I've been to see a firm that fits out workshops for moving dies, coils and machine parts. It wants a battery-driven flatbed transfer cart on rails, 50 a year. Forklifts can't take its customers' loads and cranes don't reach between the bays.

The payload is 10,000 kg, spread out or on four feet of at least 200 x 200 mm. Its centre may lie 300 mm off the cart's middle lengthwise and 100 mm sideways. The deck must be at least 3.2 x 1.8 m and no more than 550 mm above the rails. The cart must fit within 4.0 x 2.5 m. We also supply the first 7 m of track with its end stops. Cart and track together may weigh 3 t.

The rails are given: light rail, 18 kg/m, 90 mm high, 40 mm head, 1100 mm between centres, gauge within 3 mm, laid level. Leave 40 mm free above the rail top. The halls are dry but dusty.

Chargers and spares are standardised on 48 V and 1.6 kW of drive. Loaded speed is at least 15 m/min, with 4.8 hours of travel per charge. The operator walks alongside with a hand control, by cable or by radio. From full speed it must stop within 0.3 m, and a broken wire in the stop circuit must stop it too. It must not drive while on charge. Running into the end of the track at full speed, loaded, must break nothing.

It is craned onto the rails with a four-leg sling, legs at 60 degrees to the floor, which must not touch the deck.

Works cost should be near 14,000 euros. We're a steel fabrication shop: our cutting table takes 3000 x 1500 mm and our lathe 1000 mm between centres.

## Design

I start with the wheel load. Cart and track may weigh 3 t. I plan for 2.7 t, of which rails, stops and buffers are 0.31 t, so the cart is about 2.39 t, or 23.4 kN. With the load's centre 300 mm off along a 2600 wheelbase and 100 mm off across 1100, one wheel gets 98.1 x 0.615 x 0.591 = 35.7 kN of payload. A quarter of the cart makes it 41.5 kN.

**Wheels inside the beams**

A wheel can hang outside a single-web beam or run between two webs. With the nearest bearing 101.5 mm from the rail's centre, an overhung wheel bends its axle with 4.2 kN m. Between bearings 286 apart it is 41.5 x 101.5 x 184.5 / 286 = 2.7 kN m, which is 81 MPa in a 70 mm seat before the keyway. So each side of the cart is a box beam 223 wide, and the wheels run inside it.

The beam is 440 deep, because it has to reach down round the axle. That leaves 50 mm above the rail and puts the deck 500 above it. If the whole load stood at mid-length and 100 off centre, one beam would take 58 x 2.6 / 4 = 37.7 kN m. With two 10 mm webs, deck and sole, its second moment is about 341 x 10^6 mm4, so the stress is 25 MPa.

The deck is 3600 x 2000 in 10 mm S235. A 16 mm deck would spare me some supports, but it adds 7.2 m2 x 6 mm = 340 kg and breaks the 3 t limit. I support the thinner plate instead: six 140 channels between the beams, two flat bars at the ends, and ribs every 550 under the overhangs. One foot of 24.5 kN in the middle of a channel gives 5.3 kN m and 68 MPa without help from the deck.

The cutting table sets the joints. Two deck plates would be 1800 x 2000 and don't fit, so there are three, with seams over the channels at 400 either side of the middle. The webs are 3550 long in all, so each is cut as two halves. At 50 carts a year, laser-cut plate and sawn sections need no tooling beyond simple jigs and a welding mandrel.

The wheels are 300 on the tread, sand-cast in 42CrMo4, turned and hardened. On about 26 mm of flat rail head the contact stress is 0.418 x sqrt(41,500 x 210,000 / (26 x 150)) = 625 MPa, so I want a hardened tread. Flanges run inside the rails with 5 mm of play each, which swallows the 3 mm gauge error.

**One drive, two axle halves**

Rolling resistance at an assumed 1.5% of 121.5 kN is 1.8 kN, and 0.1 m/s2 of acceleration adds 1.2 kN: about 3.1 kN. Driving one wheel would be cheapest. With the load's centre away from it, that wheel carries only 21.3 kN and grips with 2.6 kN at a friction of 0.12, so it slips. Two driven wheels on one axle line carry at least 49 kN and grip with 5.9 kN.

The 1.6 kW motor gives 10.2 N m at 1500 rpm. Through a bought 71:1 shaft-mounted reducer at 85% that is 616 N m at the axle, or 4.1 kN at the rails, and 19.9 m/min. The peak is 1540 N m, but 1810 if nothing is lost: within the coupling's 2200, but over the reducer's 1600. So the controller's limit, 100 A in the model, must come down to 88 A. A hanger with a rubber bush, 410 from the axle, takes the reaction. At 1540 N m, this and the weight of reducer and motor bring the left axle's wheel seat to 101 MPa.

A single axle would be 1514 long, and the lathe takes 1000. I split it into a half axle of 754, which carries the reducer, and a short axle of 460, both in C45, with a spacer gear coupling across the 300 gap. This also settles how the bearing seats are made. Line-boring every welded frame would be outside work that the price won't bear. The coupling's meshes lie 390 apart and take 0.75 degrees each, so they absorb 5 mm of offset, and seats milled before welding will do. The reducer also slides off into the gap once the motor and the coupling's spacer and left hub are out. The idlers have stub axles of their own.

Each wheel has two 22213 spherical roller bearings, which tolerate seats that don't quite line up. Their cast steel housings bear with a spigot in the crown of a U-shaped pad on the web, so no bolt carries the cart's weight. The outer bearing locates and the inner one floats 2 mm each way. Shims under the inner housings take up the beam's width as welded. The seals next to the wheel have their lips toward it, so spent grease leaves there and keeps dust out.

**Supply and stopping**

Lead-acid or lithium? Lead weighs 192 kg, which the mass allows, and the price decides for it. Four 12 V, 160 Ah blocks sit in a folded tray under a hatch. Level running takes about 1.8 kN x 0.33 m/s / (0.85 x 0.8) = 0.87 kW, or 18.2 A.

A spring-applied 16 N m brake on the motor gives 7.6 kN at the rails, more than the driven wheels grip when the load lies away from them. At 5.9 kN the loaded cart still stops in 0.12 m. The thermal switch, the charging interlock and the pendant's stop are closed contacts in one series loop, so a broken core drops the contactor and sets the brake. The panel's stop cuts the 24 V itself. The charger's plug opens the interlock before its poles touch.

The controls sit in a box of 2 mm sheet that draws out 400 on ball slides from under the control end. Seven leads plug into its back and roll in a loop to a gland plate. Motor leads run through a steel conduit beside the right beam, clear of the axles.

**Building and reaching it**

The frame is welded upside down on the deck, with the pads last on a mandrel, so that no later weld pulls them. After painting, the four wheel blocks, built on the bench, are laid into their open seats. Reducer, coupling and motor follow, and the cart is turned over. Batteries, drawer and hatch come last. Motor and brake are reached through the rear end plate's cut-out, the isolator through the front one.

The hatch weighs 44 kg and is lifted by a 12 mm square bar, welded under an opening of 100 x 60 in its middle. A hook has 44 on each side of the bar and 45 beneath it. An eye bolt would stand 55 above the deck and have to be unscrewed under a broad load. A folded pocket closes the opening from below and keeps dust off the batteries.

The lifting eyes stand outside the deck, 1090 from the middle and 140 under its top. A leg at 60 degrees runs inward 81 mm over that height, 48 of it sideways, so its centre line passes the edge by 42. With the eyes at 1060 it would pass by 13: a 12 mm rope would clear the edge by about 7, but its ferrule or a chain's links could touch it.

**Against the brief**

- Payload: met by calculation for the static strength of beams, 25 MPa against 235 for S235, and axles, 101 against at least 305 for normalised C45. To be worked out before release, then tested: the axles' fatigue life at the keyed wheel seats, with side forces from the flanges, and the deck plate and hatch under 200 x 200 feet, one of them over the hatch's opening.
- Deck: met, 3.6 x 2.0 m at 500 above the rails.
- Overall size: met, 3.63 m over the keys and 2.25 m over the lifting eyes.
- Mass: 2.7 t with track is an estimate without the props, to be weighed with them.
- Rails and gauge: met. Clearance: met, 50 mm.
- 48 V and 1.6 kW: met. Speed: met, 19.9 m/min.
- 4.8 hours: to be tested; I calculate 87 of 160 Ah. At the motor's rated 40 A the battery would last only 4 hours.
- Stopping: 0.12 m plus the brake's delay, to be tested.
- Broken stop wire, no travel on charge, control by cable: met. Control by radio: not yet, as the model has the receiver but no hand transmitter, which must be added.
- End of track: to be tested. The loaded cart brings 680 J to two buffers good for 800 J each, but the motor adds to that until the controller cuts out. Its share has to be worked out first, from the buffers' stroke and the delay of the cut-out.
- Sling: met, the leg's centre line passes the deck's edge by 42 mm.
- Dust: seals and gasket to be tested.
- Cost: not costed, so the 14,000 euros aren't shown; parts and hours must be added up before release. Plate work, lead batteries, a standard reducer and unbored seats serve it.

I accept some weak spots, but not the first, a need that the cart still misses. The narrow track lets the empty cart tip if half the load lands first 900 from the middle (49 x 0.35 = 17 kN m against 13), so loads must be set down level. Fold-down props under the skirts, outside those 900, must reach almost to the floor during loading and unloading, but not so far that the loaded cart settles on them, each with a switch that closes the stop loop only when it is fully folded up. Their strength has to be worked out, and they use up some of the 0.3 t left. The battery can't be reached under a load. The brake's hand release has no latch, so moving a dead cart takes one person to hold it and others to push. There are no limit switches; at the buffers the controller cuts out on stall.

**Open points**

The model below doesn't show the props for loading, the hand transmitter or the controller's limit of 88 A yet. They hold up its release, as do the sums that are still to be worked out above.

design.py (build123d, millimetres) builds the pieces and their assembly, and ends with product, the parts list, where each made piece names the folder of its shop programs. Part 1 of 4:

FILE: design.py
"""Battery rail transfer cart: a welded box-beam frame on four flanged wheels, two of them driven by a DC motor through a shaft-mounted reducer."""

import math

from build123d import *


# ---- Track
RAIL_H, RAIL_HEAD, RAIL_FOOT, RAIL_WEB = 90, 40, 80, 10  # light rail, 18 kg/m
RAIL_X = 550
RAIL_L, RAIL_Y = 7000, -200  # one length of rail and its middle; a real track is as long as the hall
STOP_L, STOP_W, STOP_CHEEK = 200, 56, 70  # stops at the ends of the track
BUFFER_D, BUFFER_L, BUFFER_UP, BUFFER_STUD = 125, 125, 185, 30  # a buffer on each meets the end plate where a beam backs it
FISH_HOLE, FISH_Z, FISH_Y = 19, 40, (50, 150)  # the holes in each end of a rail
STOP_Y = (RAIL_Y - RAIL_L / 2 + STOP_L, RAIL_Y + RAIL_L / 2 - STOP_L)

# ---- Deck
PLATE, THICK = 10, 20  # the frame's two plate thicknesses
DECK_L, DECK_W, DECK_H = 3600, 2000, 500
DECK_TOP = RAIL_H + DECK_H
UNDER = DECK_TOP - PLATE
SEAM_Y = 400  # three plates, butt-welded and ground flush, as the laser takes 3000 x 1500
HATCH_W, HATCH_L, HATCH_Y, HATCH_GAP = 810, 590, -826, 2.5
HATCH_SCREWS = [(side * x, y) for x, y in ((388, -250), (376, 278)) for side in (-1, 1)]
LEDGE_W, LEDGE_IN = 880, (730, 520)
BAR_H, HATCH_RIB_X, HATCH_RIB_L, STIFFENER_Y = 80, 130, 500, 1500  # flat bars under the hatch and the end bays
HATCH_SLOT, HATCH_BAR, HATCH_BAR_L = (100, 60), 12, 90  # a hook reaches through the slot and under the bar
HATCH_POCKET = dict(w=110, length=100, h=60, t=3, r=4)

# ---- Frame; depths count down from the deck's underside
END_Y = 1785  # outer face of an end plate
BEAM_END = END_Y - PLATE
TIP_DEEP, END_DEEP, ARCH_DEEP = 114, 378, 180
ARCH_X, INNER_X, OUTER_X, SKIRT_X = 353, 483, 706, 982  # the end plate's corners; INNER_X and OUTER_X are also the beam's outside
SKIRT_H, SKIRT_L = 120, 3590
CLEARANCE = 50  # above the rail top
BEAM_DEEP = UNDER - RAIL_H - CLEARANCE
BEAM_ROOM = OUTER_X - INNER_X - 2 * PLATE
NOSE_ANGLE, NOSE_R = 28, 80
SOLE_L, SOLE_INSET = 2230, 8
DIAPHRAGM_H = BEAM_DEEP - SOLE_INSET - PLATE
DIAPHRAGM_Y = (-1100, -550, 0, 550, 1100)
RIB_Y = DIAPHRAGM_Y
SNIPE, VENT_D = 15, 100  # corners left open for the long welds
CROSS_H, CROSS_W, CROSS_WALL = 140, 60, 8
CROSS_Y = (-1200, -SEAM_Y, 0, SEAM_Y, 800, 1200)
LUG_X, LUG_Y, LUG_DOWN, LUG_R, LUG_HOLE = 1090, STIFFENER_Y, 130, 35, 32  # eyes outside the deck, whose edge a sling at 60 degrees clears
ANGLE_LEG, ANGLE_WALL = 40, 4
HANGER_DEEP = 301

# ---- Wheels and axles
WHEELBASE, TREAD_D, FLANGE_D, WHEEL_W, FLANGE_T, FLANGE_PLAY = 2600, 300, 340, 100, 20, 5
AXLE_Y, AXLE_Z = WHEELBASE / 2, RAIL_H + TREAD_D / 2
WHEEL_X = RAIL_X - RAIL_HEAD / 2 - FLANGE_PLAY - FLANGE_T  # back of the flange
HUB_D, RIM_D, WEB_T, WEB_DRAFT, WEB_R, FLANGE_R, FLANGE_LEAN, TREAD_EDGE = 120, 240, 30, 3, 10, 5, 4, 3
HUB_SEAT_D, SHANK_D, JOURNAL_D, SPACER_SEAT_D, WHEEL_SEAT_D, COLLAR_D = 55, 60, 65, 68, 70, 80
SLIP, BEARING_FIT, SPACER_FIT, WHEEL_FIT, LEAD_IN = 0.04, 0.012, 0.05, 0.06, 1  # a slip fit's play; k6, r6 and s6 oversize; chamfer
BEARING_D, BEARING_W = 120, 31  # spherical roller bearing 22213 W33
GREASE_GROOVE_W, GREASE_GROOVE_DEEP, GREASE_HOLE = 6, 1, 3  # round its outer ring, and through it between the rows
BEARING_FLOAT, END_PLAY = 2, 0.2  # the inner bearing's room each way; the outer one's in all
CIRCLIP_T, GROOVE_D, GROOVE_W, GROOVE_EDGE = 2.5, 62, 2.65, 7  # DIN 471, 65
WHEEL_KEY = dict(b=20, h=12, length=80, shaft=7.5, hub=4.9)  # DIN 6885 A
SHANK_KEY = dict(b=18, h=11, length=200, shaft=7, hub=4.4)
HUB_KEY = dict(b=16, h=10, length=63, shaft=6, hub=4.3)
MOTOR_KEY = dict(b=8, h=7, length=40, shaft=4, hub=3.3)
BRAKE_KEY = dict(b=6, h=6, length=20, shaft=3.5, hub=2.8)
WHEEL_KEY_X, SHANK_KEY_X, HUB_KEY_X = WHEEL_X + WHEEL_W / 2, 220, 42
HUB_END, SET_SCREW_L = 80, 10
AXLE_START, AXLE_GAP = 3, 300  # from a coupling's flange to its axle's end; between the two ends, where the reducer comes off
COUPLING_SPACER_L, COUPLING_TUBE = AXLE_GAP - 2 * AXLE_START, (89, 77)
FLANGE_X = dict(short=COUPLING_SPACER_L, half=0)  # from the cart's middle to the coupling's flange, on the right and on the left
TAPER_D, TAPER_L, TAPER_ANGLE, TAPER_SLIT = 85.7, 63.5, 4, 2  # taper bush 2525; its small end stops on the axle's shoulder
TAPER_FACE = HUB_END - TAPER_L
GRUB_D, GRUB_L, GRUB_R = 12.7, 25.4, 41.5  # its screws, 1/2 x 1 inch, lie half in the bush and half in the hub
*GRUBS, JACK_HOLE = [(GRUB_R * math.cos(math.radians(a)), GRUB_R * math.sin(math.radians(a))) for a in (90, 270, 135)]  # two draw it tight, and the third place frees it
COUPLING_D, COUPLING_T, COUPLING_L, COUPLING_HUB_D, COUPLING_TEETH_D, COUPLING_PCD = 194, 15, 70, 112, 125, 168
COUPLING_TEETH = (40, 56)  # the two meshes lie 390 apart: at 0.75 degrees each, they take 5 of offset between the axles
COUPLING_BOLTS = [(COUPLING_PCD / 2 * math.cos(math.radians(a)), COUPLING_PCD / 2 * math.sin(math.radians(a))) for a in range(0, 360, 60)]

# ---- Bearing housings; z counts from the face that is bolted to the pad, away from the wheel
SPIGOT_D, SPIGOT_L, BOSS_Z = 160, 19, 36
FOOT_W, FOOT_H, FOOT_T, FOOT_R, FOOT_DRAFT = 250, 190, 22, 25, 1.5
BOLT_PITCH = (210, 120)
BOLTS = [(i * BOLT_PITCH[0] / 2, j * BOLT_PITCH[1] / 2) for i, j in ((1, 1), (-1, 1), (-1, -1), (1, -1))]
COVER_D, COVER_T, COVER_SPIGOT, COVER_RELIEF_D, COVER_PCD = 158, 10, 12, 108, 140
COVER_SCREWS = [(COVER_PCD / 2 * math.cos(math.radians(a)), COVER_PCD / 2 * math.sin(math.radians(a))) for a in range(45, 360, 90)]
COVER_THREAD, COVER_DRILL = 17, 22
WHEEL_SEAL, SHANK_SEAL = (COLLAR_D, 100, 10), (SHANK_D, 80, 8)  # DIN 3760 A: shaft, bore, width; a wheel seal's lip faces the wheel, so that spent grease lifts it and leaves
BEARING_Z = COVER_SPIGOT - SPIGOT_L
NIPPLE_Z = 10
PAD_W, PAD_UP, PAD_DOWN, PAD_MOUTH, PAD_LEAD, WEB_SLOT = 280, 140, AXLE_Z - RAIL_H - CLEARANCE - 6, 5, 3, 170
SEAT_D = SPIGOT_D + 0.5  # room for the pad to draw in as it is welded
SEAT_DROP = (SEAT_D - SPIGOT_D) / 2
SHIM_T = 4  # under each inner housing; 0 to 8 in steps of 2, to suit the beam as welded
INNER_FACE, OUTER_FACE = INNER_X - THICK - SHIM_T, OUTER_X + THICK
INNER_SHOULDER = INNER_FACE - BEARING_Z - BEARING_FLOAT
OUTER_SHOULDER = OUTER_FACE + BEARING_Z
AXLE_END = OUTER_SHOULDER + BEARING_W + GROOVE_EDGE  # the driven axle is a half axle, a spacer coupling and a short axle, as the lathe takes 1000
JOURNAL_START = INNER_SHOULDER - BEARING_W - GROOVE_EDGE
GROOVES = (INNER_SHOULDER - BEARING_W - GROOVE_W, OUTER_SHOULDER + BEARING_W)
SPACER_L = OUTER_SHOULDER - WHEEL_X - WHEEL_W

# ---- Drive; z runs along the shafts
STAGES = [dict(module=4, pinion=14, wheel=42, z=(-72, -12)), dict(module=2.5, pinion=12, wheel=54, z=(-6, 34)), dict(module=1.5, pinion=15, wheel=79, z=(42, 68))]
CENTRES = [sum(s["module"] * (s["pinion"] + s["wheel"]) / 2 for s in STAGES[:k]) for k in range(4)]  # each shaft from the axle
RATIOS = [s["wheel"] / s["pinion"] for s in STAGES]
RATIO, EFFICIENCY = math.prod(RATIOS), 0.85
CASE_R, CASE_WALL, CASE_W, CASE_BOSS, HOLLOW_D, HOLLOW_L, HOLLOW_SCREW_Z = 98, 8, 170, 100, 80, 240, 110
REDUCER_X = -SHANK_KEY_X  # on the left half axle; the motor lies toward the rear cut-out, through which it is reached
CASE_BORES, INPUT_D = (110, 72, 52, 47), 40
ARM_OUT, ARM_UP, ARM_T, ARM_R, HANGER_R = 410, 60, 30, 45, 35  # the lug that takes the reaction
BUSH_D, BUSH_SLEEVE_D, BUSH_L, BUSH_SQUEEZE = 60, 30, 40, 0.5  # the rubber bush in it
MOTOR_X, MOTOR_L, MOTOR_D, MOTOR_FLANGE, MOTOR_FLANGE_T, MOTOR_PILOT, MOTOR_SHAFT_D = 150, 250, 160, 180, 12, 110, 24
MOTOR_BOLTS = [(i * 70, j * 70) for i in (-1, 1) for j in (-1, 1)]
TERMINAL_BOX = Plane((MOTOR_D / 2, 0, 95), x_dir=(0, 0, -1), z_dir=(1, 0, 0))  # on the motor's side; y is up
TERMINAL_L, TERMINAL_W, TERMINAL_H, TERMINAL_WALL, TERMINAL_LID_T = 140, 90, 48, 5, 4
TERMINAL_SCREWS = [(i * 62, j * 37) for i in (-1, 1) for j in (-1, 1)]
MOTOR_GLAND_X, MOTOR_GLAND_Z = dict(m1=45, m2=15, motor=-15, brake=-45), 26
MOTOR_POSTS, MOTOR_POST_TOP, MOTOR_STRIP_Y = [(MOTOR_GLAND_X[name], -20) for name in ("m1", "m2")], 20, 10
MOTOR_KEY_Z, BRAKE_KEY_Z = -26, MOTOR_L + 19
MOTOR_WATTS, MOTOR_RPM, MOTOR_OVERLOAD = 1600, 1500, 2.5
MOTOR_TORQUE = MOTOR_WATTS / (MOTOR_RPM * math.pi / 30)
BRAKE_D, BRAKE_L, BRAKE_PCD, BRAKE_FLANGE, BRAKE_DISC, BRAKE_PLATE, BRAKE_GAP, BRAKE_BORE, BRAKE_HUB = 128, 57.4, 112, 9, 9, 7, 0.2, 20, 34
BRAKE_SCREWS = [(BRAKE_PCD / 2 * math.cos(math.radians(a)), BRAKE_PCD / 2 * math.sin(math.radians(a))) for a in (30, 150, 270)]
BRAKE_LEAD = Location(Plane((54, 54, 31), z_dir=(1, 1, 0)))
LEVER_Z, LEVER_PIN, LEVER_YOKE, LEVER_L, LEVER_SWING = 46, 8, (66, 72), 175, 12  # the hand release
LEVER_T, LEVER_TAIL, LEVER_SPRING_D, LEVER_WIRE = 14, 30, 10, 1.2  # two springs under its tails turn it back
LEVER_SPRINGS, LEVER_SEAT = [(-LEVER_TAIL, side * 68) for side in (-1, 1)], LEVER_Z - LEVER_T / 2

# ---- Battery
BLOCK_W, BLOCK_L, BLOCK_H, POST_H, POST_Y = 172, 485, 240, 8, 200
BLOCK_X = (-275, -87, 87, 275)
PLUS, MINUS, CAP_X, SIGN = 1, -1, 50, (24, 6)  # the end of a block at which each pole stands; its valve caps, and opposite them the poles' signs
HANDLE_Y, HANDLE_W, HANDLE_H, HANDLE_T = 150, 116, 45, 8
TRAY = dict(w=733, length=496, h=80, t=3, r=4)
TRAY_Z, BEARER_LEG, BEARER_WALL = 155, 50, 5
BLOCK_TOP = TRAY_Z + TRAY["t"] + BLOCK_H
ROD_X, ROD_L, CLAMP_L = 181, 275, 690
POST_FUSES, POST_FUSE_W, POST_FUSE_H = [(30, 0), (-30, 0)], 22, 20  # for the drive, for charging
ISOLATOR_AT, ISOLATOR_W, ISOLATOR_FLANGE, ISOLATOR_NECK, ISOLATOR_L = (425, -1600, 315), 76, 5, 50, 56  # behind the charging socket
ISOLATOR_SCREWS, ISOLATOR_STUDS = [(i * 30, j * 30) for i in (-1, 1) for j in (-1, 1)], [(0, 15), (0, -15)]  # in, out

# ---- Control box; its own origin is the middle of its underside
BOX = dict(w=490, length=380, h=194, t=2, r=2.5)  # shorter than the slides' travel, so that the lid lifts off
LID_PLAY = 0.5  # a side, for the folds' tolerance and two coats of powder; the screws draw the box's walls out to the lid
LID = dict(w=BOX["w"] + 2 * (BOX["t"] + LID_PLAY), length=BOX["length"] + 2 * (BOX["t"] + LID_PLAY), h=21, t=BOX["t"], r=BOX["r"])
EAR_GAP, EAR_RELIEF = 0.3, 1  # at the open corners of folded pans
BOX_FRONT, BOX_Z = -END_Y + 4, DECK_TOP - 398
BOX_Y = BOX_FRONT + BOX["length"] / 2
GASKET_W, GASKET_T, GASKET_GAP = 10, 5, 3.5
LID_TOP = BOX["h"] + GASKET_GAP + LID["t"]
LID_SCREW_Y, LID_SCREW_DOWN = (-120, 120), 14
PANEL_Z, PANEL_PITCH, SOCKET_Z = 128, 80, 68
KEY_X, STOP_X, MODE_X, SPEED_X, METER_X = (k * PANEL_PITCH for k in range(-2, 3))
PANEL_HOLE, PANEL_NOTCH = 22.3, (3.2, 12.95)  # IEC 60947-5-1
METER_HOLE, SOCKET_HOLE, SOCKET_PITCH, LEGEND_T = 52.5, 17, 23, 1
SWITCH_DEEP, STOP_DEEP, METER_DEEP, SOCKET_DEEP, POINTER = 45, 47, 40, 16, -45
BARREL_D, BARREL_TOP, INSERT_D, PLUG_GRIP, PIN_D = 20, 16, 16, 10, 1.5  # shared by the pendant's socket and plug
BRIDGE_D, BRIDGE_TOP, BRIDGE_FACE = 23.5, 19, 18  # the bridging plug, which is on that socket while the pendant is off it
PINS = [(0, 0), *[(4.5 * math.cos(math.radians(a)), 4.5 * math.sin(math.radians(a))) for a in range(0, 360, 60)]]
SLIDE_L, SLIDE_DEEP, SLIDE_T, SLIDE_BALL, SLIDE_STOP, SLIDE_HEIGHTS = 400, 12.7, 1.2, 3.5, 4, (45, 37.4, 29.8)
SLIDE_FIXED, SLIDE_MOVING = (37, 357), (35, 200, 365)  # screws, back from the slide's front end
SLIDE_FRONT, SLIDE_Z, SLIDE_CATCH_Y = BOX_FRONT + 2, 120, 7
HANGER_X = BOX["w"] / 2 + SLIDE_DEEP
HANGER_HOLE = (BOX_Z + SLIDE_Z - UNDER + HANGER_DEEP, SLIDE_FRONT + SLIDE_FIXED[0] + BEAM_END)  # from its lower end, from its heel
CLINCH_HOLE, STANDOFF_HOLE, STANDOFF_H = {3: 4.2, 4: 5.4}, {3: 4.2, 4: 7.1}, 10

# ---- Inside the control box
MOUNT_W, MOUNT_L, MOUNT_T = 450, 290, 4
MOUNT_TOP = STANDOFF_H + MOUNT_T
MOUNT_SCREWS = [(i * 210, j * 130) for i in (-1, 1) for j in (-1, 1)]
MODULE_FOOT, STUD_TOP, STUD_PITCH = 3, 50, 60
CONTROLLER_AT, CONTACTOR_AT, FUSE_AT, CONVERTER_AT, RECEIVER_AT, BOARD_AT = (130, 30), (-30, 30), (-150, 30), (145, -88), (-170, -88), (-20, -88)
CONTROLLER_FEET = [(i * 79, j * 55) for i in (-1, 1) for j in (-1, 1)]
CONTACTOR_FEET = FUSE_FEET = [(0, -53), (0, 53)]
CONVERTER_FEET, RECEIVER_FEET = [(-56, 0), (56, 0)], [(-38, 0), (38, 0)]
CONTROLLER_STUDS = [(x, STUD_PITCH / 2) for x in (-60, -20, 20, 60)]  # B+, B-, M1, M2
TWIN_STUDS = [(0, -STUD_PITCH / 2), (0, STUD_PITCH / 2)]
MODULE_FEET = [(x + u, y + v) for (x, y), feet in ((CONTROLLER_AT, CONTROLLER_FEET), (CONTACTOR_AT, CONTACTOR_FEET), (FUSE_AT, FUSE_FEET), (CONVERTER_AT, CONVERTER_FEET), (RECEIVER_AT, RECEIVER_FEET)) for u, v in feet]
BOARD_W, BOARD_L, BOARD_T, BOARD_R = 180, 84, 1.6, 3
BOARD_HOLES = [(i * 85, j * 37) for i in (-1, 0, 1) for j in (-1, 1)]
BOARD_Z = MOUNT_TOP - MOUNT_T + STANDOFF_H
BOARD_ROW, TERMINAL_PITCH = 34, 5.08
BOARD_PLUGS = dict(radio=(-58, -1, 6), supply=(-24, -1, 2), mode=(18, -1, 3), pendant=(55, -1, 6), alarm=(-68, 1, 2), charge=(-44, 1, 2), coil=(-16, 1, 2), motor=(22, 1, 4), drive=(54, 1, 6))  # x, row, poles

# ---- Fittings on the control end
TAB_DOWN, TAB_W, TAB_T, TAB_HEAD, TAB_STRAIGHT, TAB_L, TAB_TIP = 150, 30, 6, 12, 50, 77, 18
TAB_SHIM, TAB_SPRING = 0.2, 0.8  # behind the tab: a shim, and the gap in which a wave washer presses
TAB_STOP, TAB_STOP_HEAD = (-50, -13), 8.5  # from the pivot
ALARM_AT, ALARM_DOWN, ALARM_BASE, ALARM_D, ALARM_H = (-358, -1700), 120, 100, 70, 140
ALARM_SCREWS = [(43 * math.cos(math.radians(a)), 43 * math.sin(math.radians(a))) for a in (90, 210, 330)]
SLOPE = math.degrees(math.atan2(END_DEEP - ARCH_DEEP, INNER_X - ARCH_X))
CHARGE_ALONG, CHARGE_W, CHARGE_L, CHARGE_T, CHARGE_POLE, CHARGE_BACK = 72, 56, 80, 25, 13, -4
CHARGE_SCREWS = [(0, 40), (0, 65)]
CHARGE_MOUTH, PLUNGER_D, PLUNGER_L, PLUNGER_STROKE = 30, 3, 30, 24  # the charger's plug pushes a plunger, which opens a switch before the poles touch

# ---- Cable ways
POWER_D, FLEX_D, WIRE_D, CORD_D = 9, 6, 2.5, 5
POWER_X = dict(plus=FUSE_AT[0], **{name: CONTROLLER_AT[0] + x for name, (x, y) in zip(("minus", "m1", "m2"), CONTROLLER_STUDS[1:])})
SIGNAL_X = dict(alarm=-110, charge=20, motor=60)
WAY_X, WAY_Z = POWER_X | SIGNAL_X, 120  # each lead is plugged into the box's back, and gripped in the gland plate above it
GLAND_HOLE, GLAND_H, GLAND_THREAD = 16.5, 22, 12
SIGNAL = dict(mate=12, panel=16, body=20, core=8.4, pin=1, pins=[(i * 1.95, j * 1.95) for i in (-1, 1) for j in (-1, 1)], cable=CORD_D)  # IEC 61076-2-101, M12 A
POWER = dict(mate=16, panel=20, body=26, core=12, pin=6, pins=[(0, 0)], cable=POWER_D)  # each of the four has a coding of its own, and all are drawn alike
SOCKET_FACE, SOCKET_FLOOR, SOCKET_TAIL, LEAD_PLUG_L, LEAD_PLUG_GRIP = 4, -5, 15, 50, 12
AERIAL_X, COAX_D = -205, 3  # on the box's back, as no radio reaches into it
BULKHEAD_Y, BULKHEAD_W, BULKHEAD_H, BULKHEAD_T, BULKHEAD_DOWN = -1560, 450, 145, 4, 120
CONDUIT_D, CONDUIT_WALL, CONDUIT_X, CONDUIT_ENDS = 32, 1.5, 430, (CROSS_Y[0] - 30, CROSS_Y[-2] + 30)
BUSH_GRIP = 0.1  # the bush's ribs, which grip 0.3 deep, aren't drawn
CLIP_BAND, CLIP_W, CLIP_REACH, BUNDLE_D, BUNDLE_X = 2, 15, 12, 20, 335
CLIPS = [(CONDUIT_X, CONDUIT_D), (BUNDLE_X, BUNDLE_D), (-BUNDLE_X, BUNDLE_D)]
LUG_PALM, LUG_BARREL, CHARGE_BARREL, LUG_L = 2.5, 11, 8, 35
BOLT_CAP_D, BOLT_CAP_H = 25, 14  # the plastic head of a terminal bolt covers lug and post
LOOP_Y, BEND_RATIO = -1265, 3.6  # the rolling loop behind the drawer; bend radius in cable diameters

PENDANT_AT, PENDANT_TURN, PENDANT_L, PENDANT_W, PENDANT_H, PENDANT_NECK = (-50, -1660), 17, 165, 54, 44, 20
PENDANT_BUTTONS = (-28, 2, 32, 62)  # start, stop, forward, back
BOOT_L, BOOT_D = 50, (26, 14)
COIL_AT, COIL_TURN, COIL_SIZE, COIL_STRAY, COIL_LOOPS, COIL_D = (-232, -1628), 38, (100, 58), (70, 30), 4, 8
PLUG_AT, PLUG_WAY, PLUG_L, PLUG_RING_D = (-150, -1560, 48), (0.55, -0.8, 0.25), 55, 28

UP, DOWN = (Align.CENTER, Align.CENTER, Align.MIN), (Align.CENTER, Align.CENTER, Align.MAX)


# ======== Features that many pieces share

def outline(corners, plane=Plane.XY):
    """A sketch through corners (x, y), or (x, y, radius) where one is rounded."""
    with BuildSketch() as sketch:
        Polygon(*[corner[:2] for corner in corners], align=None)
        for x, y, *radius in corners:
            if radius:
                fillet(sketch.vertices().sort_by_distance((x, y, 0))[0], radius[0])
    return plane * sketch.sketch


def turn(corners, mode=Mode.ADD):
    """Revolves a half section (radius, z) about z."""
    revolve(outline(corners, Plane.XZ), axis=Axis.Z, mode=mode)


def rod(d, low, high, at=((0, 0),), mode=Mode.ADD):
    with Locations(*[(x, y, low) for x, y in at]):
        Cylinder(d / 2, high - low, align=UP, mode=mode)


def bore(d, low, high, at=((0, 0),)):
    rod(d, low, high, at, Mode.SUBTRACT)


def block(w, length, low, high, radius=0, at=((0, 0),), mode=Mode.ADD):
    with BuildSketch(Plane.XY.offset(low)) as plan:
        with Locations(*at):
            RectangleRounded(w, length, radius) if radius else Rectangle(w, length)
    extrude(plan.sketch, amount=high - low, mode=mode)


def hexagon(flats, low, high, mode=Mode.ADD):
    with BuildSketch(Plane.XY.offset(low)) as plan:
        RegularPolygon(flats / 2, 6, major_radius=False)
    extrude(plan.sketch, amount=high - low, mode=mode)


def place(origin, x=(1, 0, 0), z=(0, 0, 1)):
    return Location(Plane(origin, x_dir=x, z_dir=z))


def cross_hole(d, start, way, depth):
    """A hole from start, along way."""
    with Locations(Plane(start, z_dir=way)):
        Cylinder(d / 2, depth, align=UP, mode=Mode.SUBTRACT)


def shaft_keyway(key, d, z):
    """A closed keyway on the +x side of a shaft along z."""
    with BuildSketch(Plane.YZ.offset(d / 2 - key["shaft"])) as slot:
        with Locations((0, z)):
            SlotOverall(key["length"], key["b"], rotation=90)
    extrude(slot.sketch, amount=key["h"], mode=Mode.SUBTRACT)


def hub_keyway(key, d, low, high):
    reach = d / 2 + key["hub"]
    block(reach, key["b"], low, high, at=[(reach / 2, 0)], mode=Mode.SUBTRACT)


def angle_bar(leg, wall, low, high):
    """An equal angle along x with its heel on the axis."""
    extrude(outline([(0, 0), (leg, 0), (leg, wall), (wall, wall), (wall, leg), (0, leg)], Plane.YZ.offset(low)), amount=high - low, dir=(1, 0, 0))


def flutes(d, width, low, high, count):
    """Grooves for the fingers round a ring."""
    with PolarLocations(d / 2 + width / 8, count):
        bore(width, low, high)


def pan(w, length, h, t, r):
    """A sheet with four sides folded up; the front and back close over the other two."""
    a, b, foot = w / 2 - r - t, length / 2 - r - t, r + t + EAR_RELIEF
    block(2 * a, 2 * b, 0, t)
    for turned, out, half, ear in ((0, b, a, r + t), (180, b, a, r + t), (90, a, b, r - EAR_GAP), (270, a, b, r - EAR_GAP)):
        side = Rot(0, 0, turned)
        extrude(side * outline([(out - 1, 0), (out + r + t, 0, r + t), (out + r + t, h), (out + r, h), (out + r, t, r), (out - 1, t)], Plane.YZ), amount=half, both=True)
        with Locations(side * Pos(0, out + r + t / 2, foot)):
            Box(2 * (half + ear), t, h - foot, align=UP)


# ======== Deck and frame

def make_deck_front():
    with BuildPart() as deck:
        block(DECK_W, DECK_L / 2 - SEAM_Y, 0, PLATE, at=[(0, -(DECK_L / 2 + SEAM_Y) / 2)])
        block(HATCH_W + 2 * HATCH_GAP, HATCH_L + 2 * HATCH_GAP, 0, PLATE, 5, at=[(0, HATCH_Y)], mode=Mode.SUBTRACT)
    return deck.part


def make_deck_middle():
    with BuildPart() as deck:
        block(DECK_W, 2 * SEAM_Y, 0, PLATE)
    return deck.part


def make_deck_rear():
    with BuildPart() as deck:
        block(DECK_W, DECK_L / 2 - SEAM_Y, 0, PLATE, at=[(0, (DECK_L / 2 + SEAM_Y) / 2)])
    return deck.part


def make_hatch():
    with BuildPart() as hatch:
        block(HATCH_W, HATCH_L, 0, PLATE, 3)
        with Locations(*[(x, y, PLATE) for x, y in HATCH_SCREWS]):
            CounterSinkHole(4.5, 9, counter_sink_angle=90)  # ISO 10642 M8
        block(*HATCH_SLOT, 0, PLATE, 10, mode=Mode.SUBTRACT)
    return hatch.part


def make_hatch_rib():
    with BuildPart() as rib:
        Box(HATCH_RIB_L, BAR_H, PLATE)
    return rib.part


def make_hatch_bar():
    """Welded under the hatch, across its slot; the hatch is lifted by it."""
    with BuildPart() as bar:
        Box(HATCH_BAR, HATCH_BAR_L, HATCH_BAR, align=DOWN)
    return bar.part


def make_hatch_pocket():
    """Keeps dust off the batteries; its corners are welded shut, and the beads aren't drawn."""
    with BuildPart() as pocket:
        pan(**HATCH_POCKET)
    return pocket.part


def make_deck_stiffener():
    with BuildPart() as stiffener:
        Box(2 * INNER_X, BAR_H, PLATE)
    return stiffener.part


def make_hatch_ledge():
    """It reaches from one cross beam to the next, and leads the hatch's load into them."""
    front, back = CROSS_Y[:2]
    with BuildPart() as ledge:
        block(LEDGE_W, back - front - CROSS_W, 0, PLATE, 10, at=[(0, (front + back) / 2 - HATCH_Y)])
        block(*LEDGE_IN, 0, PLATE, 10, mode=Mode.SUBTRACT)
        bore(8, 0, PLATE, HATCH_SCREWS)  # M8
    return ledge.part


def end_plate():
    right = [(ARCH_X, -ARCH_DEEP), (INNER_X, -END_DEEP), (OUTER_X, -END_DEEP), (SKIRT_X, -TIP_DEEP), (SKIRT_X, 0)]
    extrude(outline([*right, *[(-x, y) for x, y in reversed(right)]]), amount=PLATE)


def make_end_plate_front():
    with BuildPart() as plate:
        end_plate()
        bore(6, 0, PLATE, [(0, -TAB_DOWN)])  # M6 for the tab's pivot
        bore(5, 0, PLATE, [(TAB_STOP[0], TAB_STOP[1] - TAB_DOWN)])  # M5 for its stop
    return plate.part


def make_end_plate_rear():
    with BuildPart() as plate:
        end_plate()
    return plate.part


def make_beam_web():
    """Half of one side of a box beam, from the cart's middle to an end plate; y counts from the axle."""
    top = UNDER - AXLE_Z
    nose = (BEAM_DEEP - END_DEEP) / math.tan(math.radians(NOSE_ANGLE))
    with BuildPart() as web:
        extrude(outline([(0, top - BEAM_DEEP), (BEAM_END - nose, top - BEAM_DEEP, NOSE_R), (BEAM_END, top - END_DEEP), (BEAM_END, top), (0, top)]), amount=PLATE)
        bore(WEB_SLOT, 0, PLATE, [(AXLE_Y, 0)])
        block(WEB_SLOT, TREAD_D, 0, PLATE, at=[(AXLE_Y, -TREAD_D / 2)], mode=Mode.SUBTRACT)
        bore(18, 0, PLATE, [(AXLE_Y + x, y) for x, y in BOLTS])  # the tap runs out here
    return web.part


def make_beam_sole():
    with BuildPart() as sole:
        block(SOLE_L, BEAM_ROOM, 0, PLATE)
    return sole.part


def make_diaphragm():
    with BuildPart() as diaphragm:
        with BuildSketch() as plan:
            Rectangle(BEAM_ROOM, DIAPHRAGM_H)
            chamfer(plan.vertices(), SNIPE)
            Circle(VENT_D / 2, mode=Mode.SUBTRACT)
        extrude(amount=PLATE)
    return diaphragm.part


def rib_top():
    """Where a rib meets skirt, deck and beam."""
    return [(SKIRT_X, -SNIPE), (SKIRT_X - SNIPE, 0), (OUTER_X + SNIPE, 0), (OUTER_X, -SNIPE)]


def make_rib():
    with BuildPart() as rib:
        extrude(outline([(OUTER_X, -END_DEEP), (SKIRT_X, -TIP_DEEP), *rib_top()]), amount=PLATE)
    return rib.part


def make_skirt():
    with BuildPart() as skirt:
        Box(SKIRT_L, SKIRT_H, PLATE)
    return skirt.part


def clip_screw(x, d):
    """Where the screw of a clip round a bundle of diameter d at x stands."""
    return x - math.copysign(d / 2 + CLIP_REACH, x)


def make_cross_beam():
    h, w, t = CROSS_H / 2, CROSS_W, CROSS_WALL
    with BuildPart() as beam:
        extrude(outline([(-h, 0), (h, 0), (h, w), (h - t, w), (h - t, t), (t - h, t), (t - h, w), (-h, w)], Plane.YZ), amount=INNER_X, both=True)
        for clip in CLIPS:
            cross_hole(6, (clip_screw(*clip), -h, w / 2), (0, 1, 0), t)  # M6
    return beam.part


def pad_outline(seat):
    """The housing's spigot bears in the crown of the U; the mouth leads it in."""
    side = [(seat / 2, -SEAT_DROP), (seat / 2, PAD_MOUTH - PAD_DOWN), (seat / 2 + PAD_MOUTH, -PAD_DOWN), (PAD_W / 2, -PAD_DOWN, 10), (PAD_W / 2, PAD_UP, 20)]
    with BuildSketch() as plan:
        add(outline([*side, *[(-x, *rest) for x, *rest in reversed(side)]]))
        with Locations((0, -SEAT_DROP)):
            Circle(seat / 2, mode=Mode.SUBTRACT)
    return plan.sketch


def make_housing_pad():
    with BuildPart() as pad:
        extrude(pad_outline(SEAT_D), amount=THICK)
        lead = [(-PAD_DOWN, THICK - PAD_LEAD), (PAD_LEAD - PAD_DOWN, THICK), (-PAD_DOWN, THICK)]  # leads the housing's foot onto the face
        extrude(outline(lead, Plane.YZ), amount=PAD_W / 2, both=True, mode=Mode.SUBTRACT)
        bore(16, 0, THICK, BOLTS)  # M16
    return pad.part


def make_housing_shim():
    """Slid in round the spigot once the wheel block lies in its seats."""
    with BuildPart() as shim:
        block(FOOT_W, FOOT_H, 0, SHIM_T, FOOT_R)
        bore(SPIGOT_D + 2, 0, SHIM_T)
        block(SPIGOT_D + 2, FOOT_H, 0, SHIM_T, at=[(0, FOOT_H / 2)], mode=Mode.SUBTRACT)
        bore(18, 0, SHIM_T, BOLTS)
    return shim.part


def make_lifting_lug():
    """A thick rib that reaches out under the skirt."""
    top = LUG_R - LUG_DOWN
    ear = [(LUG_X + LUG_R, -LUG_DOWN - 22, LUG_R), (LUG_X + LUG_R, top, LUG_R), (LUG_X - 25, top, 20), (DECK_W / 2 + 5, -SKIRT_H), (SKIRT_X, -SKIRT_H)]
    with BuildPart() as lug:
        extrude(outline([(OUTER_X, -END_DEEP), *ear, *rib_top()]), amount=THICK)
        bore(LUG_HOLE, 0, THICK, [(LUG_X, -LUG_DOWN)])
    return lug.part


def make_torque_hanger():
    """Hangs from the deck and the rear end plate; the origin is its bolt."""
    top, back = UNDER - AXLE_Z - ARM_UP, BEAM_END - AXLE_Y - ARM_OUT
    with BuildPart() as hanger:
        extrude(outline([(-HANGER_R, -HANGER_R, 25), (HANGER_R, -HANGER_R, 25), (back, top - ARCH_DEEP), (back, top - SNIPE), (back - SNIPE, top), (-2 * HANGER_R, top)]), amount=THICK)
        with BuildSketch():
            SlotOverall(26, 18)  # takes up the frame's tolerance; the reaction acts across it
        extrude(amount=THICK, mode=Mode.SUBTRACT)
    return hanger.part


def make_box_hanger_right():
    with BuildPart() as hanger:
        angle_bar(ANGLE_LEG, ANGLE_WALL, 0, HANGER_DEEP)
        cross_hole(4, (HANGER_HOLE[0], 0, HANGER_HOLE[1]), (0, 1, 0), ANGLE_WALL)  # M4
    return hanger.part


def make_box_hanger_left():
    with BuildPart() as hanger:
        add(make_box_hanger_right())
        mirror(about=Plane((0, 0, 0), z_dir=(0, 1, -1)), mode=Mode.REPLACE)
    return hanger.part


def make_tray_bearer():
    with BuildPart() as bearer:
        angle_bar(BEARER_LEG, BEARER_WALL, -INNER_X, INNER_X)
    return bearer.part


def make_battery_tray():
    with BuildPart() as tray:
        pan(**TRAY)
        bore(9, 0, TRAY["t"], [(-ROD_X, 0), (ROD_X, 0)])
    return tray.part


def make_battery_clamp():
    with BuildPart() as clamp:
        angle_bar(ANGLE_LEG, ANGLE_WALL, -CLAMP_L / 2, CLAMP_L / 2)
        bore(9, 0, ANGLE_WALL, [(x, (ANGLE_LEG + ANGLE_WALL) / 2) for x in (-ROD_X, ROD_X)])
    return clamp.part


def make_gland_plate():
    with BuildPart() as plate:
        extrude(outline([(-BULKHEAD_W / 2, -BULKHEAD_H, 15), (BULKHEAD_W / 2, -BULKHEAD_H, 15), (BULKHEAD_W / 2, 0), (-BULKHEAD_W / 2, 0)]), amount=BULKHEAD_T)
        bore(GLAND_HOLE, 0, BULKHEAD_T, [(x, -BULKHEAD_DOWN) for x in WAY_X.values()])
    return plate.part


def make_alarm_bracket():
    half, back = ALARM_BASE / 2 + 2, ALARM_AT[1] + BEAM_END
    with BuildPart() as bracket:
        extrude(outline([(-half, -back), (half, -back), (half, half + 2, 20), (-half, half + 2, 20)]), amount=PLATE)
        bore(4, 0, PLATE, ALARM_SCREWS)  # M4
    return bracket.part


def make_socket_bracket():
    with BuildPart() as bracket:
        extrude(outline([(-CHARGE_W / 2, PLATE), (CHARGE_W / 2, PLATE), (CHARGE_W / 2, CHARGE_L, 10), (-CHARGE_W / 2, CHARGE_L, 10)]), amount=PLATE)
        bore(5, 0, PLATE, CHARGE_SCREWS)  # M5
    return bracket.part


def make_isolator_bracket():
    half, web = ISOLATOR_W / 2 + 7, INNER_X - ISOLATOR_AT[0]
    with BuildPart() as bracket:
        extrude(outline([(web, -half), (web, half), (-half, half, 15), (-half, -half, 15)]), amount=PLATE)
        bore(ISOLATOR_NECK + 2, 0, PLATE)
        bore(5, 0, PLATE, ISOLATOR_SCREWS)  # M5
    return bracket.part


def make_tab():
    half, tip = TAB_W / 2, TAB_TIP / 2
    with BuildPart() as tab:
        extrude(outline([(-tip, -TAB_L, 8), (tip, -TAB_L, 8), (half, -TAB_STRAIGHT), (half, TAB_HEAD, 8), (-half, TAB_HEAD, 8), (-half, -TAB_STRAIGHT)]), amount=TAB_T)
        bore(8.5, 0, TAB_T)
    return tab.part


def make_conduit():
    with BuildPart() as conduit:
        rod(CONDUIT_D, *CONDUIT_ENDS)
        bore(CONDUIT_D - 2 * CONDUIT_WALL, *CONDUIT_ENDS)
    return conduit.part


# ======== Running gear

def wheel_pocket(face, inward, past=0):
    """The cast hollow between hub and rim, from one face of the wheel; past carries it on outside that face."""
    depth = (WHEEL_W - WEB_T) / 2
    floor, flare = face + inward * depth, WEB_DRAFT * past / depth
    return [(HUB_D / 2 - flare, face - inward * past), (HUB_D / 2 + WEB_DRAFT, floor, WEB_R), (RIM_D / 2 - WEB_DRAFT, floor, WEB_R), (RIM_D / 2 + flare, face - inward * past)]


def wheel_rim():
    """From the back of the flange over the tread to the outer face."""
    tread, flange = TREAD_D / 2, FLANGE_D / 2
    return [(flange, 0, FLANGE_R), (flange, FLANGE_T - FLANGE_LEAN, FLANGE_R), (tread, FLANGE_T, FLANGE_R), (tread, WHEEL_W - TREAD_EDGE), (tread - TREAD_EDGE, WHEEL_W)]


def led_in(d, low, high, way=1):
    """The side of a bore from high to low, with a chamfer at each mouth; way -1 gives a pin's."""
    return [(d / 2 + way * LEAD_IN, high), (d / 2, high - LEAD_IN), (d / 2, low + LEAD_IN), (d / 2 + way * LEAD_IN, low)]


def make_wheel():
    with BuildPart() as wheel:
        turn([*wheel_pocket(0, 1), *wheel_rim(), *reversed(wheel_pocket(WHEEL_W, -1)), *led_in(WHEEL_SEAT_D, 0, WHEEL_W)])
        hub_keyway(WHEEL_KEY, WHEEL_SEAT_D, 0, WHEEL_W)
    return wheel.part


def axle_steps(kind):
    """Diameter, start and end of each step, from the cart's middle outward; an idler's axle ends at its inner bearing."""
    hub_end, flange = WHEEL_X + WHEEL_W, FLANGE_X.get(kind)
    inward = [(HUB_SEAT_D - SLIP, flange + AXLE_START, flange + HUB_END), (SHANK_D - SLIP, flange + HUB_END, JOURNAL_START)] if kind in FLANGE_X else []
    return [*inward, (JOURNAL_D + BEARING_FIT, JOURNAL_START, INNER_SHOULDER), (COLLAR_D, INNER_SHOULDER, WHEEL_X),
            (WHEEL_SEAT_D + WHEEL_FIT, WHEEL_X, hub_end - 2), (SPACER_SEAT_D + SPACER_FIT, hub_end - 2, OUTER_SHOULDER - 2), (JOURNAL_D + BEARING_FIT, OUTER_SHOULDER - 2, AXLE_END)]


def axle_keyways(kind):
    """Key, seat diameter and middle of each keyway."""
    coupling = dict(coupling=(HUB_KEY, HUB_SEAT_D, FLANGE_X[kind] + HUB_KEY_X)) if kind in FLANGE_X else {}
    reducer = dict(reducer=(SHANK_KEY, SHANK_D, SHANK_KEY_X)) if kind == "half" else {}
    return coupling | reducer | dict(wheel=(WHEEL_KEY, WHEEL_SEAT_D, WHEEL_KEY_X))


def axle_shaft(kind):
    """Each step is led in on the side that its part comes from."""
    corners = []
    for d, start, end in axle_steps(kind):
        r = d / 2
        corners += [(r - LEAD_IN, start), (r, start + LEAD_IN)] if start < WHEEL_X else [(r, start)]
        corners += [(r, end - LEAD_IN), (r - LEAD_IN, end)] if end > WHEEL_X else [(r, end)]
    turn([(0, corners[0][1]), *corners, (0, AXLE_END)])
    for z in GROOVES:
        turn([(GROOVE_D / 2, z), (WHEEL_SEAT_D / 2, z), (WHEEL_SEAT_D / 2, z + GROOVE_W), (GROOVE_D / 2, z + GROOVE_W)], Mode.SUBTRACT)
    for keyway in axle_keyways(kind).values():
        shaft_keyway(*keyway)


def make_half_axle():
    """Of the left driven wheel; it carries the reducer."""
    with BuildPart() as axle:
        axle_shaft("half")
    return axle.part


def make_short_axle():
    """Of the right driven wheel."""
    with BuildPart() as axle:
        axle_shaft("short")
    return axle.part


def make_stub_axle():
    with BuildPart() as axle:
        axle_shaft("stub")
    return axle.part


def make_wheel_spacer():
    """Pressed on, so that it turns with the axle under the outer seal and no grease passes beneath it."""
    with BuildPart() as spacer:
        turn([*led_in(SPACER_SEAT_D, 0, SPACER_L), *reversed(led_in(COLLAR_D, 0, SPACER_L, -1))])
    return spacer.part


def make_bearing_housing():
    spigot = (SPIGOT_D - SLIP) / 2
    with BuildPart() as housing:
        with BuildSketch():
            RectangleRounded(FOOT_W, FOOT_H, FOOT_R)
        extrude(amount=FOOT_T, taper=FOOT_DRAFT)
        turn([(0, -SPIGOT_L), (spigot - LEAD_IN, -SPIGOT_L), (spigot, LEAD_IN - SPIGOT_L), (spigot, 0), (0, 0)])
        turn([(0, FOOT_T), (SPIGOT_D / 2, FOOT_T), (SPIGOT_D / 2, BOSS_Z - LEAD_IN), (SPIGOT_D / 2 - LEAD_IN, BOSS_Z), (0, BOSS_Z)])
        turn([(0, BOSS_Z), *led_in(BEARING_D, -SPIGOT_L, BOSS_Z), (0, -SPIGOT_L)], Mode.SUBTRACT)
        bore(17.5, 0, FOOT_T, BOLTS)
        for face, way in ((-SPIGOT_L, 1), (BOSS_Z, -1)):
            for x, y in COVER_SCREWS:
                cross_hole(8, (x, y, face), (0, 0, way), COVER_THREAD)  # M8
                cross_hole(6.8, (x, y, face), (0, 0, way), COVER_DRILL)
        cross_hole(7, (0, 0, NIPPLE_Z), (0, 1, 0), FOOT_H)  # grease way to the bearing's groove
        cross_hole(8, (0, FOOT_H / 2, NIPPLE_Z), (0, -1, 0), 9)  # M8 x 1
    return housing.part


def cover_outside(spigot):
    """From the outer face round the flange to the end of the spigot, which meets the bearing's outer ring."""
    r, end = (BEARING_D - SLIP) / 2, COVER_T + spigot
    return [(COVER_D / 2 - LEAD_IN, 0), (COVER_D / 2, LEAD_IN), (COVER_D / 2, COVER_T), (r, COVER_T), (r, end - LEAD_IN), (r - LEAD_IN, end)]


def cover_inside(spigot, seal):
    """From the end of the spigot through the seal's seat to the outer face."""
    shaft, seat, width = seal
    lip, floor = shaft / 2 + 3, width + 0.5
    return [(COVER_RELIEF_D / 2, COVER_T + spigot), (COVER_RELIEF_D / 2, floor + 3), (lip, floor + 3), (lip, floor), (seat / 2, floor), (seat / 2, 1.5), (seat / 2 + 0.5, 0)]


def make_wheel_cover():
    with BuildPart() as cover:
        turn([*cover_outside(COVER_SPIGOT), *cover_inside(COVER_SPIGOT, WHEEL_SEAL)])
        bore(9, 0, COVER_T, COVER_SCREWS)
    return cover.part


def make_shank_cover():
    spigot = COVER_SPIGOT - 2 * BEARING_FLOAT
    with BuildPart() as cover:
        turn([*cover_outside(spigot), *cover_inside(spigot, SHANK_SEAL)])
        bore(9, 0, COVER_T, COVER_SCREWS)
    return cover.part


def blind_cap(spigot):
    turn([(0, 0), *cover_outside(spigot), (COVER_RELIEF_D / 2, COVER_T + spigot), (COVER_RELIEF_D / 2, COVER_T), (0, COVER_T)])
    bore(9, 0, COVER_T, COVER_SCREWS)


def make_end_cap():
    with BuildPart() as cap:
        blind_cap(COVER_SPIGOT - END_PLAY)
    return cap.part


def make_inner_cap():
    """Closes an idler's inner housing, and lets its bearing float."""
    with BuildPart() as cap:
        blind_cap(COVER_SPIGOT - 2 * BEARING_FLOAT)
    return cap.part


# ======== Control box

def box_section(inset):
    """The box from the side: its outside, or at one thickness its inside."""
    y, r = BOX["length"] / 2 - inset, BOX["r"] + BOX["t"] - inset
    return [(-y, BOX["h"]), (-y, inset, r), (y, inset, r), (y, BOX["h"])]


def box_back_holes():
    """Place and diameter of each hole for a socket, and of the aerial's."""
    return [*[(x, POWER["panel"] + 0.5) for x in POWER_X.values()], *[(x, GLAND_HOLE) for x in (*SIGNAL_X.values(), AERIAL_X)]]


def make_control_box():
    """Front, floor and back in one fold."""
    front, t = -BOX["length"] / 2, BOX["t"]
    with BuildPart() as box:
        extrude(outline([*box_section(0), *reversed(box_section(t))], Plane.YZ), amount=BOX["w"] / 2, both=True)
        with BuildSketch(Plane.XZ.offset(-front)):
            with Locations(*[(x, PANEL_Z) for x in (KEY_X, STOP_X, MODE_X, SPEED_X)]):
                Circle(PANEL_HOLE / 2)
                Rectangle(*PANEL_NOTCH, align=(Align.CENTER, Align.MIN))
            with Locations((METER_X, PANEL_Z)):
                Circle(METER_HOLE / 2)
            with Locations((METER_X, SOCKET_Z)):
                Circle(SOCKET_HOLE / 2)
                with GridLocations(SOCKET_PITCH, SOCKET_PITCH, 2, 2):
                    Circle(CLINCH_HOLE[3] / 2)
        extrude(amount=-t, mode=Mode.SUBTRACT)
        for x, d in box_back_holes():
            cross_hole(d, (x, -front, WAY_Z), (0, -1, 0), t)
        bore(STANDOFF_HOLE[4], 0, t, MOUNT_SCREWS)
    return box.part


def box_side_holes():
    return [*[(SLIDE_FRONT + back - BOX_Y, SLIDE_Z) for back in SLIDE_MOVING], *[(y, LID_TOP - LID_SCREW_DOWN) for y in LID_SCREW_Y]]


def make_box_side():
    """Set flush into the fold and welded tight all round."""
    with BuildPart() as side:
        extrude(outline(box_section(BOX["t"])), amount=BOX["t"])
        bore(CLINCH_HOLE[4], 0, BOX["t"], box_side_holes())
    return side.part


def make_box_lid():
    """Its four corners are welded shut and ground; the beads aren't drawn"""
    with BuildPart() as lid:
        pan(**LID)
        for y in LID_SCREW_Y:
            cross_hole(4.5, (-LID["w"] / 2, y, LID_SCREW_DOWN), (1, 0, 0), LID["w"])
    return lid.part


def make_mounting_plate():
    with BuildPart() as plate:
        block(MOUNT_W, MOUNT_L, 0, MOUNT_T, 5)
        bore(4.5, 0, MOUNT_T, MOUNT_SCREWS)
        bore(4, 0, MOUNT_T, MODULE_FEET)  # M4
        bore(STANDOFF_HOLE[3], 0, MOUNT_T, [(BOARD_AT[0] + x, BOARD_AT[1] + y) for x, y in BOARD_HOLES])
    return plate.part


def make_relay_board():
    with BuildPart() as board:
        block(BOARD_W, BOARD_L, 0, BOARD_T, BOARD_R)
        bore(3.2, 0, BOARD_T, BOARD_HOLES)
    return board.part


# ======== Bought: track and drive

def rail_section():
    foot, head, web = RAIL_FOOT / 2, RAIL_HEAD / 2, RAIL_WEB / 2
    side = [(foot, 0), (foot, 7, 3), (web, 16, 6), (web, 58, 6), (head, 64, 2), (head, RAIL_H, 7)]
    return outline([*side, *[(-x, *rest) for x, *rest in reversed(side)]], Plane.XZ)

def make_rail():
    with BuildPart() as rail:
        extrude(rail_section(), amount=RAIL_L / 2, both=True)
        for y in FISH_Y:
            for end in (-1, 1):
                cross_hole(FISH_HOLE, (-RAIL_WEB, end * (RAIL_L / 2 - y), FISH_Z), (1, 0, 0), 2 * RAIL_WEB)
    return rail.part


def make_wheel_stop():
    """Slid over the rail's end and bolted through its web; the buffer is screwed to its face at y = 0."""
    top = BUFFER_UP + 50
    with BuildPart() as stop:
        extrude(outline([(0, 0), (STOP_L, 0), (STOP_L, 20), (35, top), (0, top)], Plane.YZ), amount=RAIL_HEAD / 2 - 2, both=True)
        with Locations(Plane((0, 0, BUFFER_UP), z_dir=(0, 1, 0))):
            Cylinder(BUFFER_D / 2 + 5, 15, align=UP)
        block(STOP_W, STOP_L, -STOP_CHEEK, 15, at=[(0, STOP_L / 2)])
        extrude(Pos(0, 0, -RAIL_H) * rail_section(), amount=STOP_L, both=True, mode=Mode.SUBTRACT)
        for y in FISH_Y:
            cross_hole(17.5, (-STOP_W / 2, STOP_L - y, FISH_Z - RAIL_H), (1, 0, 0), STOP_W)
        cross_hole(12, (0, 0, BUFFER_UP), (0, 1, 0), BUFFER_STUD + 5)  # M12
    return stop.part


def make_buffer():
    with BuildPart() as buffer:
        turn([(0, 0), (BUFFER_D / 2, 0), (BUFFER_D / 2, BUFFER_L, 15), (0, BUFFER_L)])
        shank(12, BUFFER_STUD)
    return buffer.part


RACE_R, ROLLER_D, ROLLER_L, ROLLER_LEAN, ROLLERS = 54.5, 12, 11, 8, 16


def make_bearing_outer_ring():
    edge = math.sqrt(RACE_R**2 - (BEARING_W / 2) ** 2)
    with BuildPart() as ring:
        with BuildSketch(Plane.XZ):
            with BuildLine():
                Polyline((edge, 0), *reversed(led_in(BEARING_D, 0, BEARING_W, -1)), (edge, BEARING_W))
                ThreePointArc((edge, BEARING_W), (RACE_R, BEARING_W / 2), (edge, 0))
            make_face()
            with Locations((BEARING_D / 2, BEARING_W / 2)):
                Rectangle(2 * GREASE_GROOVE_DEEP, GREASE_GROOVE_W, mode=Mode.SUBTRACT)
        revolve(axis=Axis.Z)
        with Locations((0, 0, BEARING_W / 2)), PolarLocations(0, 3):
            Cylinder(GREASE_HOLE / 2, BEARING_D / 2, rotation=(0, 90, 0), align=UP, mode=Mode.SUBTRACT)
    return ring.part


def make_bearing_inner_ring():
    """With its two rows of rollers."""
    pitch = math.sqrt((RACE_R - 0.05) ** 2 - (ROLLER_L / 2) ** 2) - ROLLER_D / 2
    with BuildPart() as ring:
        turn([*led_in(JOURNAL_D, 0, BEARING_W), (41, 0), (43.5, BEARING_W / 2), (41, BEARING_W)])
        with Locations(*[Pos(0, 0, BEARING_W / 2) * Rot(0, 0, 360 * (k + row / 4) / ROLLERS) * Rot(0, row * ROLLER_LEAN, 0) * Pos(pitch, 0, 0) for row in (-1, 1) for k in range(ROLLERS)]):
            Cylinder(ROLLER_D / 2, ROLLER_L)
    return ring.part


def make_shaft_seal(shaft, seat, w):
    r, h = shaft / 2, (seat - shaft) / 2
    case = [(0.93, 0), (1, 0.1), (1, 0.9), (0.93, 1), (0.76, 1), (0.72, 0.95), (0.72, 0.28)]
    lip = [(0.3, 0.28), (0.25, 0.42), (0.3, 0.56), (0.36, 0.8), (0.3, 0.95), (0.23, 0.95), (0, 0.72), (0.2, 0.28), (0.22, 0)]
    with BuildPart() as seal:
        turn([*[(r + a * h, b * w) for a, b in case], *[(r + a * w, b * w) for a, b in lip]])
    return seal.part


def make_circlip():
    r, lug, back, gap = GROOVE_D / 2, 7.8, 6.3, 7
    with BuildPart() as ring:
        with BuildSketch():
            with Locations((0, 0.2 * back)):
                Circle(r + 0.8 * back)
            Rectangle(gap + 12, r + lug, align=(Align.CENTER, Align.MAX))
            Circle(r, mode=Mode.SUBTRACT)
            Rectangle(gap, 2 * r, align=(Align.CENTER, Align.MAX), mode=Mode.SUBTRACT)
            with Locations(*[(side * (gap / 2 + 3), -r - lug / 2) for side in (-1, 1)]):
                Circle(1.5, mode=Mode.SUBTRACT)
        extrude(amount=CIRCLIP_T)
    return ring.part


def make_key(key):
    with BuildPart() as part:
        with BuildSketch():
            SlotOverall(key["length"], key["b"])
        extrude(amount=key["h"])
        chamfer(part.edges().group_by(Axis.Z)[-1] + part.edges().group_by(Axis.Z)[0], key["b"] / 30)
    return part.part


def make_grease_nipple():
    with BuildPart() as nipple:
        turn([(1.25, -5.5), (3.4, -5.5), (4, -4.9), (4, 0), (3, 0), (3, 3), (2.45, 4.4), (2.45, 5.8), (3.25, 6.8), (3.25, 7.9), (1.6, 10.5), (0, 10.5), (0, 3), (1.25, 3)])
        hexagon(9, 0, 3)
    return nipple.part


def taper_side():
    """The cone between bush and hub, from its small end to its large one."""
    return [(TAPER_D / 2 - TAPER_L * math.tan(math.radians(TAPER_ANGLE)), HUB_END), (TAPER_D / 2, TAPER_FACE)]


def grub_holes():
    bore(GRUB_D, TAPER_FACE, TAPER_FACE + GRUB_L, [*GRUBS, JACK_HOLE])


def make_taper_bush():
    """It slides onto its axle by hand, and is drawn here as its screws have closed it."""
    with BuildPart() as bush:
        turn([*reversed(taper_side()), *led_in(HUB_SEAT_D - SLIP, TAPER_FACE, HUB_END)])
        hub_keyway(HUB_KEY, HUB_SEAT_D, TAPER_FACE, HUB_END)
        block(TAPER_D / 2, TAPER_SLIT, TAPER_FACE, HUB_END, at=[(-TAPER_D / 4, 0)], mode=Mode.SUBTRACT)
        grub_holes()
    return bush.part


def make_taper_screw():
    with BuildPart() as screw:
        shank(GRUB_D, GRUB_L)
        hexagon(6, -8, 0, Mode.SUBTRACT)
    return screw.part


def make_coupling_hub():
    """It sits on a taper bush; its crowned teeth are drawn as their pitch cylinder."""
    low, high = COUPLING_TEETH
    with BuildPart() as hub:
        turn([*taper_side(), *reversed(led_in(COUPLING_HUB_D, TAPER_FACE, HUB_END, -1))])
        turn([(COUPLING_HUB_D / 2, low), (COUPLING_TEETH_D / 2, low, 2), (COUPLING_TEETH_D / 2, high, 2), (COUPLING_HUB_D / 2, high)])
        grub_holes()
    return hub.part


def make_coupling_spacer():
    """A tube with a blind flange at each end, which keeps the grease in; it drops out between the sleeves."""
    outside, inside = COUPLING_TUBE
    far = COUPLING_SPACER_L - COUPLING_T
    with BuildPart() as spacer:
        turn([(0, 0), (COUPLING_D / 2, 0, 1), (COUPLING_D / 2, COUPLING_T, 1), (outside / 2, COUPLING_T, 5), (outside / 2, far, 5), (COUPLING_D / 2, far, 1), (COUPLING_D / 2, COUPLING_SPACER_L, 1), (0, COUPLING_SPACER_L)])
        bore(inside, COUPLING_T, far)
        bore(10.5, 0, COUPLING_SPACER_L, COUPLING_BOLTS)
    return spacer.part


def make_coupling_sleeve():
    """It rocks and slides on the hub's teeth."""
    teeth, seal, outside = COUPLING_TEETH_D / 2, COUPLING_HUB_D / 2 + 0.5, COUPLING_TEETH_D / 2 + 7
    with BuildPart() as sleeve:
        turn([(teeth, 0), (COUPLING_D / 2, 0), (COUPLING_D / 2, COUPLING_T, 1), (outside, COUPLING_T, 2), (outside, COUPLING_L, 4), (seal, COUPLING_L), (seal, COUPLING_L - 6), (teeth, COUPLING_L - 6)])
        bore(10.5, 0, COUPLING_T, COUPLING_BOLTS)
    return sleeve.part


def make_reducer_case():
    shafts, far = [(c, 0) for c in CENTRES], CENTRES[-1]
    motor, middle, room = shafts[-1:], [(far / 2, 0)], CASE_W / 2 - PLATE
    with BuildPart() as case:
        block(far + 2 * CASE_R, 2 * CASE_R, -CASE_W / 2, CASE_W / 2, CASE_R - 1, middle)
        fillet(case.edges().group_by(Axis.Z)[0] + case.edges().group_by(Axis.Z)[-1], 6)
        block(far + 2 * CASE_R + 40, 24, -CASE_BOSS + 2, CASE_BOSS - 2, at=middle)  # the joint of its halves
        with Locations(*[Plane((x, -20, z), z_dir=(0, 1, 0)) for x in (-CASE_R - 10, far + CASE_R + 10) for z in (-65, 65)]):
            Cylinder(8, 40, align=UP)  # the bolts through it
        for shaft, d in zip(shafts, CASE_BORES):
            rod(d + 24, -CASE_BOSS, CASE_BOSS, [shaft])
        rod(MOTOR_PILOT + 10, room, MOTOR_X, motor)
        block(MOTOR_FLANGE, MOTOR_FLANGE, MOTOR_X - 22, MOTOR_X, 15, motor)
        extrude(outline([(far + 60, -20), (ARM_OUT + ARM_R, ARM_UP - ARM_R - 5, 40), (ARM_OUT + ARM_R, ARM_UP + ARM_R, 40), (far + 20, ARM_UP + ARM_R), (far + 20, 0)]), amount=ARM_T / 2, both=True)
        with Locations(Plane((far, CASE_R - 3, 45), z_dir=(0, 1, 0))):
            Cylinder(12, 24, align=UP)  # filler and breather
        with Locations(Location((far, 0, 45), (0, 0, -45)) * Location((CASE_R - 3, 0, 0), (0, 90, 0))):
            Cylinder(11, 13, align=UP)  # drain plug
        block(far + 2 * (CASE_R - CASE_WALL), 2 * (CASE_R - CASE_WALL), -room, room, CASE_R - CASE_WALL - 1, middle, Mode.SUBTRACT)
        for shaft, d in zip(shafts, CASE_BORES):
            bore(d + 0.1, 5 - CASE_BOSS, CASE_BOSS - 5, [shaft])
        bore(HOLLOW_D + 0.2, -CASE_BOSS, CASE_BOSS)
        bore(INPUT_D + 0.2, 0, MOTOR_X, motor)
        bore(MOTOR_PILOT, MOTOR_X - 5, MOTOR_X, motor)
        bore(10, MOTOR_X - 22, MOTOR_X, [(far + x, y) for x, y in MOTOR_BOLTS])  # M10
        bore(BUSH_D, -ARM_T / 2, ARM_T / 2, [(ARM_OUT, ARM_UP)])
    return case.part


def make_torque_bush():
    """Rubber, bonded to a steel sleeve; only the sleeve is clamped to the hanger, so the reducer rides free on its axle."""
    low = (BUSH_L - ARM_T) / 2
    with BuildPart() as bush:
        turn([(BUSH_SLEEVE_D / 2, low), *reversed(led_in(BUSH_D + BUSH_SQUEEZE, low, low + ARM_T, -1)), (BUSH_SLEEVE_D / 2, low + ARM_T)])
    return bush.part
